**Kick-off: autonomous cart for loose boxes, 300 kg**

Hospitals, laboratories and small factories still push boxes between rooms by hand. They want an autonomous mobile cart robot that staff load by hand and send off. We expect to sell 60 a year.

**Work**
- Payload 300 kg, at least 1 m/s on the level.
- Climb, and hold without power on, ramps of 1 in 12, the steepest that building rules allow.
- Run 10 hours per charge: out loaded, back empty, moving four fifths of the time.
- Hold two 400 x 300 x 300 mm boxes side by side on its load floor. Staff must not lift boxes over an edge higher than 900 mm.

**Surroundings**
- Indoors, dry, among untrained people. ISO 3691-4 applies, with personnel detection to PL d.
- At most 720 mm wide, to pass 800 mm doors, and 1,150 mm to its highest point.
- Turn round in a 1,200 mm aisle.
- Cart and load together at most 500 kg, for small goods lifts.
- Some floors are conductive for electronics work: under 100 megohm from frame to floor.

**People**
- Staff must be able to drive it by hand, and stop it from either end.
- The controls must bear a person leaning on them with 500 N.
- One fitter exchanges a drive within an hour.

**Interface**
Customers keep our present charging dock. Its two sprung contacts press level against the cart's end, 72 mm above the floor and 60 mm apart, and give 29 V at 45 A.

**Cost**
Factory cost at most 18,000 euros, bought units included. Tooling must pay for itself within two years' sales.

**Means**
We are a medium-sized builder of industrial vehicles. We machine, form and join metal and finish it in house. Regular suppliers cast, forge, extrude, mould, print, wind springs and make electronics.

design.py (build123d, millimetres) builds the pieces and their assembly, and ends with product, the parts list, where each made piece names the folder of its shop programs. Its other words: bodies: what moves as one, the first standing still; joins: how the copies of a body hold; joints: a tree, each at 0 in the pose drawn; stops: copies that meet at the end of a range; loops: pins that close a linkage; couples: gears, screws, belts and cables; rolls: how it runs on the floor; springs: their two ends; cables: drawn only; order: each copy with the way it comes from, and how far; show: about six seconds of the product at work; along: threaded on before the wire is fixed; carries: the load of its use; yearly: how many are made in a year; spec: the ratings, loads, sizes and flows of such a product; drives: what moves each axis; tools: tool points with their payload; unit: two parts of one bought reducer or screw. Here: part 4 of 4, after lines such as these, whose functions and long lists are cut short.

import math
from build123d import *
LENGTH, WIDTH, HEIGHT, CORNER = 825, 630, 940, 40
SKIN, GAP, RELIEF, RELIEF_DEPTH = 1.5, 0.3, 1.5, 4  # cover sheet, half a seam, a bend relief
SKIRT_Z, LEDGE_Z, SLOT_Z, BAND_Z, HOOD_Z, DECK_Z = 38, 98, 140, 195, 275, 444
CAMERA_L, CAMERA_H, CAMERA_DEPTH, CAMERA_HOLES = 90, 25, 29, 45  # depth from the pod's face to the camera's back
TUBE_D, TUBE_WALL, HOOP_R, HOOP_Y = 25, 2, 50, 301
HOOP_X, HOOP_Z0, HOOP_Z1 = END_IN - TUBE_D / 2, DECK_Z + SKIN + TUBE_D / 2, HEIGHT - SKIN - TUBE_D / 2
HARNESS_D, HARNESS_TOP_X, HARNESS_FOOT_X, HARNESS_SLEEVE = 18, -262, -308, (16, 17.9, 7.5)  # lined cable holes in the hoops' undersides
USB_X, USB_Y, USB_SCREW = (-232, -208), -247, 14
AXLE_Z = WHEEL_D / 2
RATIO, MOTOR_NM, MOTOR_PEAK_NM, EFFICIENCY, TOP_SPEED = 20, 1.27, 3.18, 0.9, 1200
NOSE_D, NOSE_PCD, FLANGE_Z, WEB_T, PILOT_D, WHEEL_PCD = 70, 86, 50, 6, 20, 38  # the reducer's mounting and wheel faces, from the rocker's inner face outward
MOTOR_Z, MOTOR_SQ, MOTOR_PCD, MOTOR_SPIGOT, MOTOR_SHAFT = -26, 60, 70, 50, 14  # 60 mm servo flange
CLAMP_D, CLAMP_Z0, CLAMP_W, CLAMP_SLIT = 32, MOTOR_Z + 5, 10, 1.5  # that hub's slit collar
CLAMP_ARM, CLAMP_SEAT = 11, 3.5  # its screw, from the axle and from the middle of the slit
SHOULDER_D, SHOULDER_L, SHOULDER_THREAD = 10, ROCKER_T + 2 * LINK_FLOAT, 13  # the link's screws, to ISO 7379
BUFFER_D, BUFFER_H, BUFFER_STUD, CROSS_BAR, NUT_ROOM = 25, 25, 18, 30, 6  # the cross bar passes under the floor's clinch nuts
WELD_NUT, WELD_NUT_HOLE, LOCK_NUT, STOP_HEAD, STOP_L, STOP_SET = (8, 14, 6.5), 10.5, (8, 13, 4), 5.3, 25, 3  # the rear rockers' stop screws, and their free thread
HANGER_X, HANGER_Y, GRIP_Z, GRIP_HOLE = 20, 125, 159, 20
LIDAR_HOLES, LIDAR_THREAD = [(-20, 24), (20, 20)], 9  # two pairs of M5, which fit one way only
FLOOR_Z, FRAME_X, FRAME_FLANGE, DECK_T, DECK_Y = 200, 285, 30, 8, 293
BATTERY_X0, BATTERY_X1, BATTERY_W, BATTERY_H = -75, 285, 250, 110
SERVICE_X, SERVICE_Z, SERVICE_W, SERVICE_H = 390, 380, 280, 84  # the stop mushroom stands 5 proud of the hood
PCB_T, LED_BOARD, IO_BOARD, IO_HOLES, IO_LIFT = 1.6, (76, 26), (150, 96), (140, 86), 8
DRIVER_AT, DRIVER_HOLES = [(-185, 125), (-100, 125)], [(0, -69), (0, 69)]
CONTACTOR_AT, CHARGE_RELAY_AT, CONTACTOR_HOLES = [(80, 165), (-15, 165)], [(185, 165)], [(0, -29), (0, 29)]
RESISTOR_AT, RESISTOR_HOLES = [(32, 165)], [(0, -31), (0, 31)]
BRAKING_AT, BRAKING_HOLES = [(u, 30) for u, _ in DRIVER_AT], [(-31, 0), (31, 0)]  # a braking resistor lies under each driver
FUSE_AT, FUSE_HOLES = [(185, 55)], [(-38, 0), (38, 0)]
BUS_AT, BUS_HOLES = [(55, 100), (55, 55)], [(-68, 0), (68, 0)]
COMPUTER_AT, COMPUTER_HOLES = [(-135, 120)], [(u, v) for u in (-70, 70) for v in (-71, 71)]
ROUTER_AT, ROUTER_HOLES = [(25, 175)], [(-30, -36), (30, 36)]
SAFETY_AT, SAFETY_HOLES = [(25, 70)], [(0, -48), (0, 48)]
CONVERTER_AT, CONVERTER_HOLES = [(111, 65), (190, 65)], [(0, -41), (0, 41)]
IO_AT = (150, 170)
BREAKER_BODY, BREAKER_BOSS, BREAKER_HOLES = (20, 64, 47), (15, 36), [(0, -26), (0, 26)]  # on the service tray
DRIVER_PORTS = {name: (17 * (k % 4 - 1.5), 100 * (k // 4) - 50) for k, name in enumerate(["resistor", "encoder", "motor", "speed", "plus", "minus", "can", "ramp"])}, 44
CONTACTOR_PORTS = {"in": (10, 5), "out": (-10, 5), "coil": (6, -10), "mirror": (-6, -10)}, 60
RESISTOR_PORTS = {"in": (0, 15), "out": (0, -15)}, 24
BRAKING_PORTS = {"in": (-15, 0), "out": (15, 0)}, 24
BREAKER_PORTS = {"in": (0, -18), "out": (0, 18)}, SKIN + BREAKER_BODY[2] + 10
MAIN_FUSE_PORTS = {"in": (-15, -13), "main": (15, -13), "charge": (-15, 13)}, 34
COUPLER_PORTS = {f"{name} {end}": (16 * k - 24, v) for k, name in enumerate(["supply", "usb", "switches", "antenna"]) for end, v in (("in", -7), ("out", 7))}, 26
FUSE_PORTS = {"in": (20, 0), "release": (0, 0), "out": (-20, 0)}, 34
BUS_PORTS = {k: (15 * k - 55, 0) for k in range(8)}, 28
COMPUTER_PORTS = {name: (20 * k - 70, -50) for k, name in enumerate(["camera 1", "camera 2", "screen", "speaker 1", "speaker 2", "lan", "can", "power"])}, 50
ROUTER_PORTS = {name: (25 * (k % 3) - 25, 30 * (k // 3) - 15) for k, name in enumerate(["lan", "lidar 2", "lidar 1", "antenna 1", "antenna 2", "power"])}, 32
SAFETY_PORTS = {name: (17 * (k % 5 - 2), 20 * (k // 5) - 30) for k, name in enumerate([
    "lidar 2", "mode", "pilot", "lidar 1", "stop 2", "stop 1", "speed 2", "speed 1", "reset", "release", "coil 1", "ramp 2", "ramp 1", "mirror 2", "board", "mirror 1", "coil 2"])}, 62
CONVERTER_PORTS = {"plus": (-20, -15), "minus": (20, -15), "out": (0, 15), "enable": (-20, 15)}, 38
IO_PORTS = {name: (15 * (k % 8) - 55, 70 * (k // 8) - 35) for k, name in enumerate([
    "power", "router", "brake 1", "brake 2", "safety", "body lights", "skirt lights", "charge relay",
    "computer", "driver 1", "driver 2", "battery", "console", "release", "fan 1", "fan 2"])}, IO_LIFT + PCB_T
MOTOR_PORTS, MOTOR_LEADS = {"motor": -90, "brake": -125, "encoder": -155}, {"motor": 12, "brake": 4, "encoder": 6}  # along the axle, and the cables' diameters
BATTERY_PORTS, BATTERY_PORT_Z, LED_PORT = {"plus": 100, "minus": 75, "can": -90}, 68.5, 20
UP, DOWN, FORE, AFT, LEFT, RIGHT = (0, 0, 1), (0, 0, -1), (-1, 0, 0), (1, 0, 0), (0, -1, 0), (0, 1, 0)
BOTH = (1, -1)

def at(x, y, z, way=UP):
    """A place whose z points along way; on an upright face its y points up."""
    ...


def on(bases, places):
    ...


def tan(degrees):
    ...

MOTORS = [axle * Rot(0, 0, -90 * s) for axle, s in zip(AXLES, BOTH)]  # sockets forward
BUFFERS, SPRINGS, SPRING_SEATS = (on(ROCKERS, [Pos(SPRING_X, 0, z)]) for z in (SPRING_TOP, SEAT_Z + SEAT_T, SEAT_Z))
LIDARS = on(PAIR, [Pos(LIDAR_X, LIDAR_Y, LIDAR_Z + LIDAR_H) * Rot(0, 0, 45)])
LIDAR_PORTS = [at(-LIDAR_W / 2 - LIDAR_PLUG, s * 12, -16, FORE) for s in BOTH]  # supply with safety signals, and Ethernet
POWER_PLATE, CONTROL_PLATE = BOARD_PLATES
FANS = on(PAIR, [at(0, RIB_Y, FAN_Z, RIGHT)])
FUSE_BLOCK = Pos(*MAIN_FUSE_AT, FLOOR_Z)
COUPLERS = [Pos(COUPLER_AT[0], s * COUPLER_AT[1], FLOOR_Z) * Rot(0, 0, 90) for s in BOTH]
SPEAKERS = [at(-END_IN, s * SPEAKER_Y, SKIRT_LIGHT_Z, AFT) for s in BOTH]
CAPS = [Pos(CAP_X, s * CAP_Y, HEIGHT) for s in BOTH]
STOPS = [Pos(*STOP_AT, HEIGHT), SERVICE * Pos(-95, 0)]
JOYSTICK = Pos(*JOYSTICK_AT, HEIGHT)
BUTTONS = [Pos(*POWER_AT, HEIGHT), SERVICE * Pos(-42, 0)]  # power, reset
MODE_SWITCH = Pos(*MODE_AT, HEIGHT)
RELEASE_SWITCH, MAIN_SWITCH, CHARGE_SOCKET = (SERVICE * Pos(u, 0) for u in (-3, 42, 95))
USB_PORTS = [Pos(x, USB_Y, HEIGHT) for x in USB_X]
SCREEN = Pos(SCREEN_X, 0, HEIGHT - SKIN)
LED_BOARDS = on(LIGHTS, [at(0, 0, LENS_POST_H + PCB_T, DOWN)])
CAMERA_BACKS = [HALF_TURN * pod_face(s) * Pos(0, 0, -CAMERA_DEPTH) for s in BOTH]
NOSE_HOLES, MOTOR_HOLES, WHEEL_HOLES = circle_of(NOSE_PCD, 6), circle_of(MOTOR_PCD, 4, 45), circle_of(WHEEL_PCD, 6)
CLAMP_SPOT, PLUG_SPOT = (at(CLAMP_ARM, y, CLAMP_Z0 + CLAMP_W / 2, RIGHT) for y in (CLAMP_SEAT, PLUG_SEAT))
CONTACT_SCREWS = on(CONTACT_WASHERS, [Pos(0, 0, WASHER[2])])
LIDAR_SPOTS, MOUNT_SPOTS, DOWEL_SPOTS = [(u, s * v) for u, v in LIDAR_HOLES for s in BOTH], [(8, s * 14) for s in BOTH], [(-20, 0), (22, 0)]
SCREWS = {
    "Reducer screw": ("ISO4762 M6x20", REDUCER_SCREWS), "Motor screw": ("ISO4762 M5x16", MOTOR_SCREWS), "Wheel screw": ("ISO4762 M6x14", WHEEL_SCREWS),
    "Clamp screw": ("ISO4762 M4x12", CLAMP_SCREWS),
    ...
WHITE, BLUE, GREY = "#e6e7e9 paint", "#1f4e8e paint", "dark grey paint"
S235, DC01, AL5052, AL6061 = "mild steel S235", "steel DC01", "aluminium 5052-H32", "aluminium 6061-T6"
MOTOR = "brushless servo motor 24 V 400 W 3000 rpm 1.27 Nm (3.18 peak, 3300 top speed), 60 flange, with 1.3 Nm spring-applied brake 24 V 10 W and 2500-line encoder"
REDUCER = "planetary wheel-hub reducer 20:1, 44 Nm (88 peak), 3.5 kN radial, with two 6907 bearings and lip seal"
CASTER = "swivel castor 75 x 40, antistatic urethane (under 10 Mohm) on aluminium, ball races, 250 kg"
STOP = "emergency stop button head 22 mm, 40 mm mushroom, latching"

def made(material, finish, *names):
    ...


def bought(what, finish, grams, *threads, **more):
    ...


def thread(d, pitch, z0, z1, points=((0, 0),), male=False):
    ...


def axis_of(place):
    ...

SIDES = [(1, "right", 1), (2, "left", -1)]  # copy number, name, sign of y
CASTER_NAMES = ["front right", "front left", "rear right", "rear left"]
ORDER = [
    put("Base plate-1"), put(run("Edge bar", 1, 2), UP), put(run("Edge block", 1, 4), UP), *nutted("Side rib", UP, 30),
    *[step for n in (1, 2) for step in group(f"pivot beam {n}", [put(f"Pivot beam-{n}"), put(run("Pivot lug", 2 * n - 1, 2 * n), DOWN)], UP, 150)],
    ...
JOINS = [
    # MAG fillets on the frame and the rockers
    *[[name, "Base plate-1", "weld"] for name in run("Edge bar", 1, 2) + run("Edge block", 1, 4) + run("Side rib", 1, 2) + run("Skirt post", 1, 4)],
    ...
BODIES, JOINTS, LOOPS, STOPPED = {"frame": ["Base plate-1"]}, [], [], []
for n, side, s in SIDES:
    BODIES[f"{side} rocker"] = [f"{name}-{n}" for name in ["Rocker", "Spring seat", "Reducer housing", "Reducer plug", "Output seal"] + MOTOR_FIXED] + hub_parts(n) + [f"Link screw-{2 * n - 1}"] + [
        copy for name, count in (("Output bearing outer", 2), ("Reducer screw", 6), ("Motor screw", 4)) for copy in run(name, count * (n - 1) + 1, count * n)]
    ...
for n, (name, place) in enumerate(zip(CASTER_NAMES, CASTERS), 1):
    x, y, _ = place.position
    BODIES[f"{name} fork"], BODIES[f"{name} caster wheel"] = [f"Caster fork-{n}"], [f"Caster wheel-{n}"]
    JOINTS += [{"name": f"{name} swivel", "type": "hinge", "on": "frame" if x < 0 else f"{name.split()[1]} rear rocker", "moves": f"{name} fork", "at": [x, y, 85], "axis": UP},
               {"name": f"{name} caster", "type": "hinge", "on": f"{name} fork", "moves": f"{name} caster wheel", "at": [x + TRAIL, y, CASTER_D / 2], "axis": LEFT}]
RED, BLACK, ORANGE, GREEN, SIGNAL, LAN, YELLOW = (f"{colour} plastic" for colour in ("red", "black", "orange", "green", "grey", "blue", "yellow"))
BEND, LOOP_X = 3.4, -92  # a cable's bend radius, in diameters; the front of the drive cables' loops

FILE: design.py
def port(plate, where, ports, name):
    points, top = ports
    return plate * Pos(*where) * Pos(*points[name], top)


def corners(start, way, end):
    """The corners of a run. Each word of way is a move along one axis, or with a comma along two: to that coordinate, or without one to the end's."""
    points = [Vector(start)]
    for word in way.split():
        point = list(points[-1])
        for move in word.split(","):
            k = "xyz".index(move[0])
            point[k] = float(move[1:]) if move[1:] else list(end)[k]
        points.append(Vector(point))
    longest = max(range(1, len(points)), key=lambda k: (points[k] - points[k - 1]).length)
    return points[:longest] + [p + (Vector(end) - points[-1]) for p in points[longest:]]


def laid(d, finish, points, body="frame", radii={}):
    """A cable through corner points, with a bend at each; its first two bends move with body."""
    ways = [(b - a).normalized() for a, b in zip(points, points[1:])]
    through = [(points[0], ways[0])]
    for k, (corner, before, after) in enumerate(zip(points[1:], ways, ways[1:]), 1):
        reach = radii.get(k, BEND * d) * tan(before.get_angle(after) / 2)
        through += [(corner - before * reach, before), (corner + after * reach, after)] * (reach > 0.1)
    through.append((points[-1], ways[-1]))
    return {"d": d, "finish": finish, "through": [[body if k < 5 else "frame", [round(v, 2) for v in p], [round(v, 3) for v in way]] for k, (p, way) in enumerate(through)]}


def lead(d, finish, start, way, end, body="frame"):
    """From socket to socket; out of a slanted socket it first runs straight for a little."""
    stub = [start.position] if max(map(abs, axis_of(start))) < 0.99 else []
    return laid(d, finish, stub + corners((start * Pos(0, 0, 20 * len(stub))).position, way, end.position), body)


def drive_lead(n, name, finish, way, end):
    """Forward out of a motor's socket, up in a loop that rides on the rocker, and back through the hanger."""
    return lead(MOTOR_LEADS[name], finish, SERVO[n][name], f"x{LOOP_X} z{GRIP_Z} {way}", end, f"{SIDES[n][1]} rocker")


def hoop_lead(d, finish, start, console_way, y, way, end):
    """From the console into a hoop's top rail, down its front leg, and out through the deck."""
    above = corners(start.position, console_way, (HARNESS_TOP_X, y, HOOP_Z1))
    below = corners((HARNESS_FOOT_X, y, HOOP_Z0), way, end.position)
    return laid(d, finish, above + [Vector(-HOOP_X, y, HOOP_Z1), Vector(-HOOP_X, y, HOOP_Z0)] + below, radii={len(above): HOOP_R, len(above) + 1: HOOP_R})


def sockets(plate, where, ports):
    return {name: port(plate, where, ports, name) for name in ports[0]}


DRIVER, CONTACTOR, BUS = ([sockets(POWER_PLATE, p, ports) for p in where] for where, ports in ((DRIVER_AT, DRIVER_PORTS), (CONTACTOR_AT + CHARGE_RELAY_AT, CONTACTOR_PORTS), (BUS_AT, BUS_PORTS)))
(PLUS, MINUS), CHARGE_RELAY = BUS, CONTACTOR[2]
CONTROL_FUSE, RESISTOR = sockets(POWER_PLATE, FUSE_AT[0], FUSE_PORTS), sockets(POWER_PLATE, RESISTOR_AT[0], RESISTOR_PORTS)
BRAKING = [sockets(POWER_PLATE, p, BRAKING_PORTS) for p in BRAKING_AT]
FUSE, (RIGHT_COUPLER, LEFT_COUPLER) = sockets(FUSE_BLOCK, (0, 0), MAIN_FUSE_PORTS), (sockets(place, (0, 0), COUPLER_PORTS) for place in COUPLERS)
BREAKER = {name: MAIN_SWITCH * at(*point, -BREAKER_PORTS[1], DOWN) for name, point in BREAKER_PORTS[0].items()}
COMPUTER, ROUTER, SAFETY, IO = (sockets(CONTROL_PLATE, p, ports) for p, ports in ((COMPUTER_AT[0], COMPUTER_PORTS), (ROUTER_AT[0], ROUTER_PORTS), (SAFETY_AT[0], SAFETY_PORTS), (IO_AT, IO_PORTS)))
CONVERTER = [sockets(CONTROL_PLATE, p, CONVERTER_PORTS) for p in CONVERTER_AT]
BATTERY = {name: at(BATTERY_X1 + 10, y, FLOOR_Z + SKIN + BATTERY_PORT_Z, AFT) for name, y in BATTERY_PORTS.items()}
SERVO = [{name: motor * at(0, MOTOR_SQ / 2 + 15, z, RIGHT) for name, z in MOTOR_PORTS.items()} for motor in MOTORS]
LIDAR = [on([place], LIDAR_PORTS) for place in LIDARS]


def under(place, z, x=0, y=0):
    """A terminal on the back of a control or board."""
    return place * at(x, y, -z, DOWN)


def led(k, way):
    """The plug by which the chain of lights enters (-1) or leaves (1) a board."""
    return under(LED_BOARDS[k], 0, -way * LED_PORT)


# Supply rails
#   Battery, 24 V (21 to 29), 60 Ah: a 120 long lead to the fuse block; all returns end on the minus bar. Neither pole is tied to the frame. 10 mm2.
#   Main: fuse 100 A, breaker 80 A, plus bar. The breaker, on the service tray, is the main switch. 10 mm2.
#   Charge, 29 V 45 A: the hand socket, or the dock's contacts through the charge relay, then fuse 60 A, on the battery's side of the main switch. 10 mm2.
#   Drives, 24 V, 2 x 21 A rated and 2 x 52 A peak: plus bar, contactor 1, contactor 2, servo drivers. 10 mm2, then 4 mm2 a phase.
#   Converters, 24 V 12 A: plus bar, control fuse 20 A, both converters. 10 mm2 to the fuse, then 2.5 mm2.
#   Computer, 19 V 2.5 A at most, from converter 1: the computer, which feeds the two cameras by USB and drives the speakers, and by a lead of its own the touchscreen, whose hub feeds the console's two ports.
#   Control, 24 V 2.8 A, from converter 2: I/O board with its 4 A fuse, and from its plugs router, safety relay with lidars, fans, charge relay, both chains of lights and the drivers' logic.
#   Brakes, 2 x 0.4 A to lift, held at half voltage: from the control rail through two contacts of the safety relay in series, and back through a transistor of the I/O board.
#   Brake release, 24 V 0.8 A: plus bar, fuse 2 A, the third contact of the console's stop button, that of the rear one, and two poles of the release button, past all electronics.
#     The brakes close again when the button is let go, either mushroom is struck or the main switch is opened. A flat battery takes the hand charger.
# Each driver feeds its motor, reads its encoder and hands that signal on to the safety relay; it is commanded over CAN through the I/O board.
# The safety relay stops the cart for either stop button, either lidar's protective field, too high a speed, a plug in the charge socket (pilot), the release button's third pole, or the loss of the I/O board's run signal.
# It stops it in two stages (SS1). First it opens both drivers' ramp inputs, and the motors brake at 1 m/s2, with 16 Nm a wheel: the 310 J go to the battery, or if that is full to the braking resistors.
# When both wheels stand, it opens the brakes' feed and then both contactors; it does so at once if the wheels don't slow down, and after 1.4 s in any case. So the brakes only hold, unless a driver or the supply fails.
# It closes again only if both mirror contacts show the contactors open, and after a stop button only on reset.
# Personnel detection is PL d, as ISO 3691-4 asks: each lidar is a safety scanner, whose two outputs reach a two-channel input of the safety relay by cores of their own in its eight-core lead.
# The safety relay also picks the lidars' fields, by two opposed pairs of cores in these leads, from both wheels' measured speed and direction: 1.3 m ahead at 1.2 m/s, 0.35 m at 0.3 m/s, and none on the side that the cart moves away from.
# On every ramp and across its foot, as marked in the map, the controls hold the cart to 0.3 m/s; the longer field for the weaker braking there is still open.
# It mutes the front field only under 0.3 m/s, while the mode switch stands on manual and the joystick is held out of its middle; and the rear one only under 0.1 m/s, for 5 s from the I/O board's docking signal.
# Contactor 2 closes half a second after contactor 1, when the resistor across it has charged the drivers.
# The power button enables both converters, by a lead from the third pin of the I/O board's power plug, and the board holds them on until the computer has shut down; then nothing draws current.
# The charge relay's lead has a third core, through 10 kohm from its dock terminal, by which the I/O board reads the dock's voltage before it closes the relay.
# Joystick, power button and mode switch reach the I/O board by the console cable; four more of its cores take the mode switch's second pole and the joystick's middle switch to the safety relay.
# Each cable of two or more cores carries its own return.
# Plugs, ring lugs and the ties that lace the cables to the plates and frames are left out
CABLES = [
    # Battery, main switch and charging
    lead(7, RED, BATTERY["plus"], "x y z", FUSE["in"]),
    lead(7, RED, BREAKER["in"], "x309 y z310 x z", FUSE["main"]),
    lead(7, RED, BREAKER["out"], "x309 y205 x230 z x y", PLUS[0]),
    lead(7, BLACK, BATTERY["minus"], "x375 y205,z258 x y", MINUS[0]),
    lead(7, RED, under(CHARGE_SOCKET, 42, 7), "x325 y z", FUSE["charge"] * Pos(0, -3)),
    lead(7, BLACK, under(CHARGE_SOCKET, 42, -7), "x309 y213 x250 z305 x z y", MINUS[1]),
    lead(7, RED, FUSE["charge"] * Pos(0, 3), "z267 x305,y222 x250 z315 x z y", CHARGE_RELAY["out"]),
    lead(7, RED, CONTACT_SCREWS[0] * Pos(0, 0, 6), "x306 z184 y237 x258 z320 x200,y230 x z y", CHARGE_RELAY["in"]),
    lead(7, BLACK, CONTACT_SCREWS[1] * Pos(0, 0, 6), "x299 z184 y228 x251 z303 x z y", MINUS[2]),
    # Drives
    lead(7, RED, PLUS[6], "y238 z y", CONTACTOR[0]["in"]),
    lead(7, RED, CONTACTOR[0]["out"], "y225 x y", CONTACTOR[1]["in"]),
    lead(6, RED, CONTACTOR[1]["out"] * Pos(0, 3.5), "y240 x y", DRIVER[0]["plus"]),
    lead(6, RED, CONTACTOR[1]["out"] * Pos(0, -3.5), "y228 x y", DRIVER[1]["plus"]),
    lead(3, RED, RESISTOR["in"], "y210 x,z y", CONTACTOR[1]["in"] * Pos(0, 4)),
    lead(3, RED, RESISTOR["out"], "y175 z325 x50 y210 z x y", CONTACTOR[1]["out"] * Pos(-4, 0)),
    lead(6, BLACK, MINUS[3], "y203 z320 x z y", DRIVER[0]["minus"]),
    lead(6, BLACK, MINUS[4], "y203 z331 x z y", DRIVER[1]["minus"]),
    *[lead(3, RED, driver["resistor"] * Pos(u, 0), "y196 x,z y", resistor[end]) for driver, resistor in zip(DRIVER, BRAKING) for u, end in ((-3.5, "in"), (3.5, "out"))],
    drive_lead(0, "motor", ORANGE, "x y232 z y", DRIVER[1]["motor"]),
    drive_lead(0, "encoder", GREEN, "x y225 z y", DRIVER[1]["encoder"]),
    drive_lead(1, "motor", ORANGE, "x y228 z y", DRIVER[0]["motor"]),
    drive_lead(1, "encoder", GREEN, "x40 x80,z140 x170 y238 z215 x,z245 z y", DRIVER[0]["encoder"]),
    drive_lead(0, "brake", BLACK, "x35 x70,z185 x y-225 z y", IO["brake 1"]),
    drive_lead(1, "brake", BLACK, "x35 x70,z180 x y-225 z y", IO["brake 2"]),
    # Converters and what they feed
    lead(6, RED, PLUS[7], "y195 z x y", CONTROL_FUSE["in"]),
    lead(4, RED, CONTROL_FUSE["out"] * Pos(0, 2.8), "y190 z215 x-255 y-190 x z y", CONVERTER[0]["plus"]),
    lead(4, RED, CONTROL_FUSE["out"] * Pos(0, -2.8), "y186 z220 x-255 y-195 x z y", CONVERTER[1]["plus"]),
    lead(4, BLACK, MINUS[5], "y180 z210 x-255 y-190 x z y", CONVERTER[0]["minus"]),
    lead(4, BLACK, MINUS[6], "y185 z205 x-255 y-190 x z y", CONVERTER[1]["minus"]),
    lead(3, SIGNAL, CONVERTER[1]["enable"] * Pos(4, 0), "y-203 x,z y", IO["power"] * Pos(0, 4)),
    lead(3, SIGNAL, CONVERTER[1]["enable"], "y-187 z303 x z y", CONVERTER[0]["enable"]),
    lead(5, BLACK, CONVERTER[0]["out"] * Pos(-3.5, 0), "y-195 z320 x-30 y-230 x,z y", COMPUTER["power"]),
    lead(3, RED, CONVERTER[0]["out"] * Pos(3.5, 0), "y-240 z325 x-225 y-205,z265 x-305 y-260 x,y z", LEFT_COUPLER["supply out"]),
    lead(5, BLACK, CONVERTER[1]["out"], "y-195 x,z y", IO["power"]),
    lead(4, BLACK, IO["router"], "y-185 z x y", ROUTER["power"]),
    lead(4, SIGNAL, IO["charge relay"], "y-190 z365 x-160 z430 y212 z x y", CHARGE_RELAY["coil"]),
    lead(4, BLACK, IO["fan 1"], "y-175 z x290 z425 y x-45 z x", FANS[0] * at(30, 0, 13, AFT)),
    lead(4, BLACK, IO["fan 2"], "y-180 z x230 y x", FANS[1] * at(30, 0, 13, AFT)),
    # Stop circuit and brake release
    lead(5, YELLOW, IO["safety"], "y-230 x,z y", SAFETY["board"]),
    lead(4, YELLOW, SAFETY["coil 1"], "y-215 x-45 z430 y212 x-115 z x y", CONTACTOR[0]["coil"]),
    lead(4, YELLOW, SAFETY["mirror 1"], "y-215 x-37 z430 y212 z355 x,z y", CONTACTOR[0]["mirror"]),
    lead(4, YELLOW, SAFETY["coil 2"], "y-215 z345 x-20 z430 y215 z x y", CONTACTOR[1]["coil"]),
    lead(4, YELLOW, SAFETY["mirror 2"], "y-215 z335 x70 z430 y215 z x y", CONTACTOR[1]["mirror"]),
    lead(4, YELLOW, SAFETY["ramp 1"], "y-235 z340 x z430 y210 z y", DRIVER[0]["ramp"]),
    lead(4, YELLOW, SAFETY["ramp 2"], "y-230 z335 x z430 y200 z y", DRIVER[1]["ramp"]),
    lead(5, GREEN, SAFETY["speed 1"], "y-245 x145 z430 y250 z335 x,z y", DRIVER[0]["speed"]),
    lead(5, GREEN, SAFETY["speed 2"], "y-245 z430 y250 x z y", DRIVER[1]["speed"]),
    lead(5, YELLOW, under(STOPS[1], 45), "x300 y-218 x230 z x y", SAFETY["stop 2"]),
    lead(4, YELLOW, under(BUTTONS[1], 32), "x295 y-197 x250 z310 y-235 x90 x,z y", SAFETY["reset"]),
    lead(3, YELLOW, under(CHARGE_SOCKET, 42, 0, -9), "x335 z335 y-211 x240 z215 x z y", SAFETY["pilot"]),
    lead(3, YELLOW, under(RELEASE_SWITCH, 45, -10, -12), "x330 y-179 x235 z315 y-215 x100 x,z y", SAFETY["release"]),
    lead(3, RED, CONTROL_FUSE["release"], "y185 z230 x-260 y195,z280 x y z", RIGHT_COUPLER["switches out"] * Pos(-5, 0)),
    lead(3, RED, RIGHT_COUPLER["switches out"] * Pos(5, 0), "z260 x-330,z300 z360 y-95 x320 y,z x", under(STOPS[1], 45, -10, 12)),
    lead(3, RED, under(STOPS[1], 45, 10, 12), "x330 z420 y z x", under(RELEASE_SWITCH, 45, 10, 12)),
    lead(4, BLACK, under(RELEASE_SWITCH, 45, -10, 12), "x270 y-185 x,z y", IO["release"]),
    lead(5, YELLOW, LIDAR[0][0], "x314,y150 y-230 x250 z x y", SAFETY["lidar 1"]),
    lead(5, YELLOW, LIDAR[1][0], "x-285,y-233 x-260 z x y", SAFETY["lidar 2"]),
    # CAN, network and sensors
    lead(4, SIGNAL, IO["computer"], "y-175 x y-205 z y", COMPUTER["can"]),
    lead(4, SIGNAL, IO["driver 1"], "y-165 z375 x z430 y200 z y", DRIVER[0]["can"]),
    lead(4, SIGNAL, IO["driver 2"], "y-170 z375 x85 z430 y200 z405 x,z y", DRIVER[1]["can"]),
    lead(4, SIGNAL, BATTERY["can"], "x310 y-175 x235 z360 x z y", IO["battery"]),
    lead(5, LAN, ROUTER["lan"], "y-210 x z y", COMPUTER["lan"]),
    lead(5, LAN, LIDAR[0][1], "y-240 x248 z300 x,z y", ROUTER["lidar 1"]),
    lead(5, LAN, LIDAR[1][1], "x-296 x-278,y-222 x-250 z325 x z y", ROUTER["lidar 2"]),
    lead(4, BLACK, under(CAMERA_BACKS[0], 0, -37), "x-310 y-135 x-255 y-203 x z y", COMPUTER["camera 1"]),
    lead(4, BLACK, under(CAMERA_BACKS[1], 0, 37), "z205 y95 x-270 y-205 x z y", COMPUTER["camera 2"]),
    lead(4, SIGNAL, SPEAKERS[0] * Pos(0, 0, 16), "x-350 z220 x-260 y-210 x z y", COMPUTER["speaker 1"]),
    lead(4, SIGNAL, SPEAKERS[1] * Pos(0, 0, 16), "x-335 z215 x-275 y-210 x z y", COMPUTER["speaker 2"]),
    # Console: through the hoops to the couplers, which a side panel uncovers, and on from there
    hoop_lead(5, YELLOW, under(STOPS[0], 45), "z870 y x z", HOOP_Y, "z340 x,y z", RIGHT_COUPLER["switches in"]),
    hoop_lead(4, BLACK, under(SCREEN, 24, 8, 60), "z885 y z", HOOP_Y - 5, "z350 x,y z", RIGHT_COUPLER["usb in"]),
    hoop_lead(3, BLACK, under(CAPS[0], 8), "z895 y x z", HOOP_Y + 4.8, "z270 x,y z", RIGHT_COUPLER["antenna in"]),
    hoop_lead(5, SIGNAL, under(JOYSTICK, 45), "z870 y x z", -HOOP_Y, "z330 x,y z", LEFT_COUPLER["switches in"]),
    hoop_lead(3, RED, under(SCREEN, 24, 8, -75), "z860 y z", -HOOP_Y - 4.8, "z270 x,y z", LEFT_COUPLER["supply in"]),
    hoop_lead(3, BLACK, under(CAPS[1], 8), "z895 x y z", 4.8 - HOOP_Y, "z340 x,y z", LEFT_COUPLER["antenna in"]),
    lead(5, YELLOW, RIGHT_COUPLER["switches out"], "z295 y80 x-260 y-218 x-50 z x y", SAFETY["stop 1"]),
    lead(4, BLACK, RIGHT_COUPLER["usb out"], "z y120 x-275 y-203 x y", COMPUTER["screen"]),
    lead(3, BLACK, RIGHT_COUPLER["antenna out"], "z315 y110 x-265 y-200 z x y", ROUTER["antenna 1"]),
    lead(5, SIGNAL, LEFT_COUPLER["switches out"], "z396 y-210 x y", IO["console"]),
    lead(4, YELLOW, LEFT_COUPLER["switches out"] * Pos(5, 0), "z260 x-305,y-220 x-260 y-240,z x y", SAFETY["mode"]),
    lead(3, BLACK, LEFT_COUPLER["antenna out"], "z355 y-220,z380 x y", ROUTER["antenna 2"]),
    lead(4, SIGNAL, under(BUTTONS[0], 32), "z868 y z", under(JOYSTICK, 45, 1, 12)),
    lead(4, SIGNAL, under(MODE_SWITCH, 32), "z878 y z", under(JOYSTICK, 45, -12, 8)),
    lead(4, BLACK, under(USB_PORTS[0], 30), "z885 y x z", under(SCREEN, 24, 0, -60)),
    lead(4, BLACK, under(USB_PORTS[1], 30), "z875 y x z", under(SCREEN, 24, 0, -45)),
    # The two chains of lights
    lead(4, SIGNAL, IO["skirt lights"], "y-235 x250 z170 y-252,z120 z x385 y x", led(0, -1)),
    lead(4, SIGNAL, led(0, 1), "x385 y-100 x355 z110 y100 z x385 y x", led(1, -1)),
    lead(4, SIGNAL, led(1, 1), "x385 y270 x y", led(2, -1)),
    lead(4, SIGNAL, led(2, 1), "y275 x y", led(3, -1)),
    lead(4, SIGNAL, led(3, 1), "y270 x-385 y x", led(4, -1)),
    lead(4, SIGNAL, led(4, 1), "x-385 y100 y75,z55 y-75 y-100,z y x", led(5, -1)),
    lead(4, SIGNAL, led(5, 1), "x-385 y-270 x y", led(6, -1)),
    lead(4, SIGNAL, led(6, 1), "y-275 x y", led(7, -1)),
    lead(4, SIGNAL, IO["body lights"], "y-185 z365 x360 y,z x", led(8, -1)),
    lead(4, SIGNAL, led(8, 1), "x385 z435 y z x", led(9, -1)),
    lead(4, SIGNAL, led(9, 1), "x335 y265 x y", led(10, -1)),
    lead(4, SIGNAL, led(10, 1), "y285 z425 x z y", led(11, -1)),
    lead(4, SIGNAL, led(11, 1), "y270 x-385 y x", led(12, -1)),
    lead(4, SIGNAL, led(12, 1), "x-385 z350 y z x", led(13, -1)),
    lead(4, SIGNAL, led(13, 1), "x-335 y-285 x y", led(14, -1)),
    lead(4, SIGNAL, led(14, 1), "y-285 z425 x z y", led(15, -1)),
]

product = {
    "name": "Autonomous cart",
    "yearly": 60,
    "pieces": {
        **made(S235, GREY, "Base plate", "Edge bar", "Edge block", "Side rib", "Pivot beam", "Pivot lug", "Skirt post", "Cross bar", "Rocker", "Rear rocker", "Rocker link", "Rocker hub", "Caster pad", "Shaft flag",
               "Chassis floor", "Cover bracket", "Side frame", "End frame", "Battery retainer", "Caster beam", "Caster leg", "Spring seat", "Spring cap"),
        **made("spring steel", "blackened steel", "Drive spring"),
        **made(DC01, GREY, "Battery tray", "Cable hanger"),
        **made(DC01, BLUE, "Side skirt", "Front skirt", "Rear skirt", "Skirt corner", "Corner cap"),
        **made(DC01, WHITE, "Side panel", "Lower band", "Middle band", "Rear band", "Front hood", "Rear hood", "Hood top", "Recess liner", "Service tray", "Basket sheet", "Console rail", "Console top", "Console tray"),
        **made(S235, WHITE, "Hoop", "Upright wire", "Level wire"),
        **made(AL6061, WHITE, "Deck"),
        **made(AL6061, "aluminium", "Wheel hub", "Lidar mount"),
        **made(AL5052, "aluminium", "Power plate", "Control plate", "Camera bracket"),
        **made("hardened shaft steel", "blackened steel", "Pivot shaft"),
        **made("TPU", "#b5542a plastic", "Tyre"),  # 93 Shore A
        **made("acetal (POM)", "black plastic", "Contact block"),
        **made("copper", "nickel", "Charging contact"),
        **made("PA12", WHITE, "Left camera pod", "Right camera pod", "Antenna cap"),
        **made("PC", "#ffffff plastic", "Light lens"),
        **made("FR4", "green plastic", "LED board", "IO board"),
        "Pivot bush": bought("flanged sintered bronze bush 20 x 25 x 25, flange 30 x 2.5", "bronze", 34, material="sintered bronze"),
        "Link bush": bought("sintered bronze bush 10 x 14 x 10", "bronze", 5, material="sintered bronze"),
        "Link screw": bought("shoulder screw ISO 7379, 10 x 12, M8", "blackened steel", 22, thread(8, 1.25, 0, -SHOULDER_THREAD, male=True), material="steel"),
        "Reducer housing": bought(REDUCER, "blackened steel", 900, thread(6, 1, 0, -10, NOSE_HOLES), thread(5, 0.8, MOTOR_Z, MOTOR_Z + 12, MOTOR_HOLES)),
        "Reducer output": bought(REDUCER, "steel", 600, thread(6, 1, FLANGE_Z, FLANGE_Z - 9, WHEEL_HOLES)),
        "Reducer sun": bought(REDUCER, "steel", 60, [{"male": False, "d": 4, "pitch": 0.7, **{end: [CLAMP_ARM, -y, CLAMP_SPOT.position.Z] for end, y in (("from", CLAMP_SLIT / 2), ("to", CLAMP_D / 2))}}]),
        "Output seal": bought(REDUCER, "black rubber", 10), "Reducer plug": bought("push-in dust plug for an 8 mm hole", "black rubber", 1, material="rubber NBR"),
        "Output bearing outer": bought(REDUCER, "steel", 50), "Output bearing inner": bought(REDUCER, "steel", 25),
        "Motor stator": bought(MOTOR, "black paint", 900), "Motor rotor": bought(MOTOR, "steel", 370), "Brake": bought(MOTOR, "zinc steel", 380), "Brake disc": bought(MOTOR, "brass", 25),
        "Encoder": bought(MOTOR, "black plastic", 70), "Encoder disc": bought(MOTOR, "chrome", 4),
        "Front motor bearing outer": bought(MOTOR, "steel", 30), "Front motor bearing inner": bought(MOTOR, "steel", 15),
        "Rear motor bearing outer": bought(MOTOR, "steel", 15), "Rear motor bearing inner": bought(MOTOR, "steel", 7),
        "Caster plate": bought(CASTER, "zinc steel", 400), "Caster fork": bought(CASTER, "zinc steel", 340), "Caster wheel": bought(CASTER, "#b5542a plastic", 300),
        "Buffer": bought("urethane buffer 25 x 25, 90 Shore A, with M6 stud", "black rubber", 24, thread(6, 1, 0, BUFFER_STUD, male=True), material="TPU"),
        "Grommet": bought("open grommet 30 x 36 for 3 mm sheet", "black rubber", 4, material="rubber EPDM"),
        "Post grommet": bought("open grommet 18 x 24 for 3 mm sheet", "black rubber", 3, material="rubber EPDM"),
        **{f"{name.title()} cable grip": bought(f"split strain-relief grommet for {d} mm cable, hole {GRIP_HOLE}", "black rubber", 2, material="rubber EPDM") for name, d in MOTOR_LEADS.items()},
        "Harness sleeve": bought("edge sleeve 16 x 18 x 7.5", "#e6e7e9 plastic", 0.5, material="silicone"),
        "Battery pad": bought("self-adhesive EPDM foam pad 16 x 40 x 3", "black rubber", 1, material="foam"),
        "Contact sleeve": bought("brass spacer 6.4 x 12 x 20", "nickel", 14, material="brass"),
        "Weld nut": bought("hexagon weld nut DIN 929 M8", "steel", 6, thread(8, 1.25, -0.9, WELD_NUT[2]), material=S235),
        "Stop screw": {"bought": f"ISO4017 M8x{STOP_L}"}, "Lock nut": {"bought": "ISO4035 M8"},
        "Clinch nut": {"bought": "CLINCH M6"}, "Magnet nut": {"bought": "ISO4032 M4"},
        "Dowel": {"bought": "ISO2338 4x12"}, "Contact washer": bought("large washer 6.4 x 18 x 1.6", "zinc steel", 3, material="steel"),

        "Lidar": bought("safety laser scanner (2D lidar) 80 x 80 x 86, Type 3 to IEC 61496-3, PL d, 275 degrees, protective field 3 m, response 75 ms, 24 V 7 W, measuring data to 25 m by Ethernet, "
                        "with fields picked by two pairs of inputs, and two self-tested safety outputs", "black plastic", 600, thread(5, 0.8, 0, -LIDAR_THREAD, LIDAR_SPOTS)),
        "Depth camera": bought("stereo depth camera 90 x 25 x 25, USB 3, 5 V 3 W", "black plastic", 72, thread(3, 0.5, 0, 5, [(s * CAMERA_HOLES / 2, 0) for s in BOTH])),
        "Fan": bought("fan 60 x 25, 24 V 1 W", "black plastic", 60), "Fan guard": bought("wire finger guard 60 mm", "chrome", 8, material="steel"),
        "Panel magnet": bought("neodymium pot magnet 16 x 5, 60 N, with M4 stud", "nickel", 8, thread(4, 0.7, 0, -8, male=True)),
        "Battery": bought("lithium-ion battery 24 V 60 Ah with protection, thermistors, CAN management and a bow handle", "#27303b paint", 11000),
        "Servo driver": bought("servo driver 24 V, 25 A rated, 60 A peak, CANopen, with ramp-stop input, encoder output and braking chopper", "black paint", 420),
        "Contactor": bought("DC contactor 100 A, 24 V coil with economiser 1.7 W, with mirror contact", "black plastic", 190),
        "Precharge resistor": bought("aluminium-housed resistor 22 ohm 50 W", "aluminium", 35),
        "Braking resistor": bought("aluminium-housed resistor 2.2 ohm 50 W, 500 W for 5 s", "aluminium", 35),
        "Charge relay": bought("DC relay 100 A, 24 V coil", "black plastic", 190),
        "Breaker": bought("panel-mount DC circuit breaker and main switch 80 A 48 V", "black plastic", 110, thread(3, 0.5, -SKIN, -SKIN - 6, BREAKER_HOLES)),
        "Main fuse": bought("covered fuse block 58 V: 100 A main, 60 A charge", "red plastic", 170), "Control fuse": bought("covered fuse block 58 V: 20 A converters, 2 A brake release", "red plastic", 90),
        "Harness coupler": bought("block of four keyed through couplers: 2-pole 24 V 2 A, USB 2, 10-pole 24 V 2 A, SMA", "black plastic", 60),
        "Bus bar": bought("insulated bus bar 150 A, eight studs", "black plastic", 170),
        "Computer": bought("fanless embedded computer 19 V 15 W with CAN and audio amplifier, starts when powered", "aluminium", 1600),
        "Router": bought("industrial Wi-Fi router 2.4 and 5 GHz, 24 V 3 W", "#3a4450 paint", 220),
        "Safety relay": bought("configurable two-channel safety controller 24 V 5 W, PL d, with speed monitor for two encoders, timed outputs (SS1), field-select outputs, monitored reset and contactor feedback", "yellow plastic", 480),
        "Computer converter": bought("DC converter 24 V to 19 V 5 A, common minus, fused, with enable input", "aluminium", 280),
        "Control converter": bought("DC converter 24 V to 24 V 5 A, common minus, fused, with enable input", "aluminium", 280),
        "Board post": bought("hexagon standoff M3 x 8, male and female", "brass", 2, thread(3, 0.5, 0, -5, male=True), thread(3, 0.5, IO_LIFT, IO_LIFT - 6)),
        "Service post": bought("hexagon standoff M6 x 105, male and female", "zinc steel", 70, thread(6, 1, 0, -8, male=True), thread(6, 1, SERVICE_X - FRAME_X, SERVICE_X - FRAME_X - 12)),
        "Charge socket": bought("touch-proof two-pole charge socket 60 A with pilot contact, M32 panel mount", "black plastic", 70, thread(32, 1.5, 0, -16, male=True)),
        "Socket nut": bought("lock nut M32 x 1.5", "black plastic", 4, thread(32, 1.5, 0, 5)),
        "Speaker": bought("speaker 56 x 32, 8 ohm 3 W, with adhesive gasket", "black plastic", 30),
        "Touchscreen": bought("7 inch touchscreen 5 W, USB 2 on a crimp plug, with its own supply input 9 to 30 V and a self-powered hub for two ports of 0.5 A", "black plastic", 380),
        "Screen stud": bought("capacitor-discharge weld stud M3 x 8", "steel", 0.5, thread(3, 0.5, 0.8, 8, male=True), material=S235),
        "Screen nut": {"bought": "ISO4032 M3"},
        "Antenna": bought("adhesive puck antenna 2.4 and 5 GHz", "black plastic", 25),
        "Yellow collar": bought("legend ring 66 mm for 22 mm controls", "#d9962b plastic", 7), "Joystick collar": bought("legend ring 60 mm for 22 mm controls", "#d9962b plastic", 6),
        "Stop button": bought(STOP, "black plastic", 25, thread(22, 1, -SKIN, -14, male=True)), "Stop mushroom": bought(STOP, "#e0141c plastic", 10),
        "Stop contacts": bought("contact block with ring nut M22, three NC 24 V 6 A", "black plastic", 50, thread(22, 1, -SKIN, -SKIN - 8)),
        "Release switch": bought("push button head 22 mm with guard ring, spring return", "black plastic", 20, thread(22, 1, -SKIN, -14, male=True)),
        "Release contacts": bought("contact block with ring nut M22, two NO and one NC 24 V 6 A", "black plastic", 50, thread(22, 1, -SKIN, -SKIN - 8)),
        "Joystick": bought("joystick lever 22 mm, two axes, sprung to the middle", "black rubber", 35, thread(22, 1, -SKIN, -14, male=True)),
        "Joystick sensor": bought("Hall joystick sensor block with ring nut M22, middle switch and terminals, 5 V", "black plastic", 50, thread(22, 1, -SKIN, -SKIN - 8)),
        "Push button": bought("stainless push button 19 mm, 24 V 2 A", "stainless steel", 22, thread(19, 1, 0, -16, male=True)),
        "Mode switch": bought("two-pole toggle switch 19 mm, 24 V 2 A", "stainless steel", 24, thread(19, 1, 0, -16, male=True)),
        "Button nut": bought("panel nut M19 x 1", "nickel", 4, thread(19, 1, 0, 3)),
        "USB port": bought("panel-mount USB type A socket 5 V", "black plastic", 12, thread(2.5, 0.45, -SKIN, -SKIN - 7, [(0, s * USB_SCREW) for s in BOTH])),
        "Port flap": bought("rubber blanking cover 44 x 24", "#d9d9d6 plastic", 5, material="silicone"),
        **{name: {"bought": standard} for name, (standard, _) in SCREWS.items()},
        **{name: {"bought": SCREWS[name][0], "finish": "stainless steel"} for name in ("Panel screw", "Band screw", "Hood screw", "Lower band screw", "Console screw", "Tray screw", "USB screw")},
        "Basket screw": bought(SCREWS["Basket screw"][0], WHITE, 3, thread(6, 1, 0, -10, male=True), material="steel"),
    },
    "bodies": BODIES,
    "joins": JOINS,
    "joints": JOINTS,
    "loops": LOOPS,
    "stops": STOPPED,
    "springs": [{"copy": f"Drive spring-{n}", "from": ["frame", list(BUFFERS[n - 1].position)], "to": [f"{side} rocker", list(SPRINGS[n - 1].position)]} for n, side, _ in SIDES],
    "couples": [{"follows": f"{side} rotor", "drive": f"{side} wheel", "ratio": RATIO, "between": [f"Reducer sun-{n}", f"Reducer output-{n}"], "unit": True} for n, side, _ in SIDES],
    "drives": [{"joint": f"{side} wheel", "by": [f"Motor stator-{n}", f"Motor rotor-{n}"], "rated": round(MOTOR_NM * RATIO * EFFICIENCY - 0.05, 1), "peak": round(MOTOR_PEAK_NM * RATIO * EFFICIENCY),
                "speed": round(math.degrees(TOP_SPEED / AXLE_Z)), "brake": True} for n, side, _ in SIDES],
    "rolls": {"along": FORE, "wheels": [[f"{side} wheel", f"Tyre-{n}"] for n, side, _ in SIDES] + [[f"{name} caster", f"Caster wheel-{n}"] for n, name in enumerate(CASTER_NAMES, 1)]},
    "tools": [{"on": "Basket sheet-1", "at": [0, 0, DECK_Z + SKIN], "payload_kg": 300}],
    "carries": [{"on": ["Basket sheet-1"], "newtons": 2943}],
    "cables": CABLES,
    "order": ORDER,
    "show": [{"light": True, "seconds": 0.4}, {"move": {"roll": 700}, "seconds": 2},
             {"move": {f"{name} swivel": 180 for name in CASTER_NAMES}, "seconds": 0.7}, {"move": {"roll": 0}, "seconds": 2}],
    # Watts are the mean of a shift. With all on, computer 15, cameras 6, screen 5, router 3, safety circuit 22.4, lights 7, drivers' logic 5.8, fans 2, held brakes 5 and I/O board 0.5 make 80 ahead of the converters.
    # Rolling at 0.7 m/s takes 59 with the full load and 19 empty: out loaded and back empty for four fifths of the time, 31. Ten hours so take 1110 of the battery's 1440 Wh; loaded both ways it lasts 11.3.
    "spec": {"size": [LENGTH, WIDTH, None], "grams": 120000, "volts": 24, "watts": 111, "run_hours": 10},
}
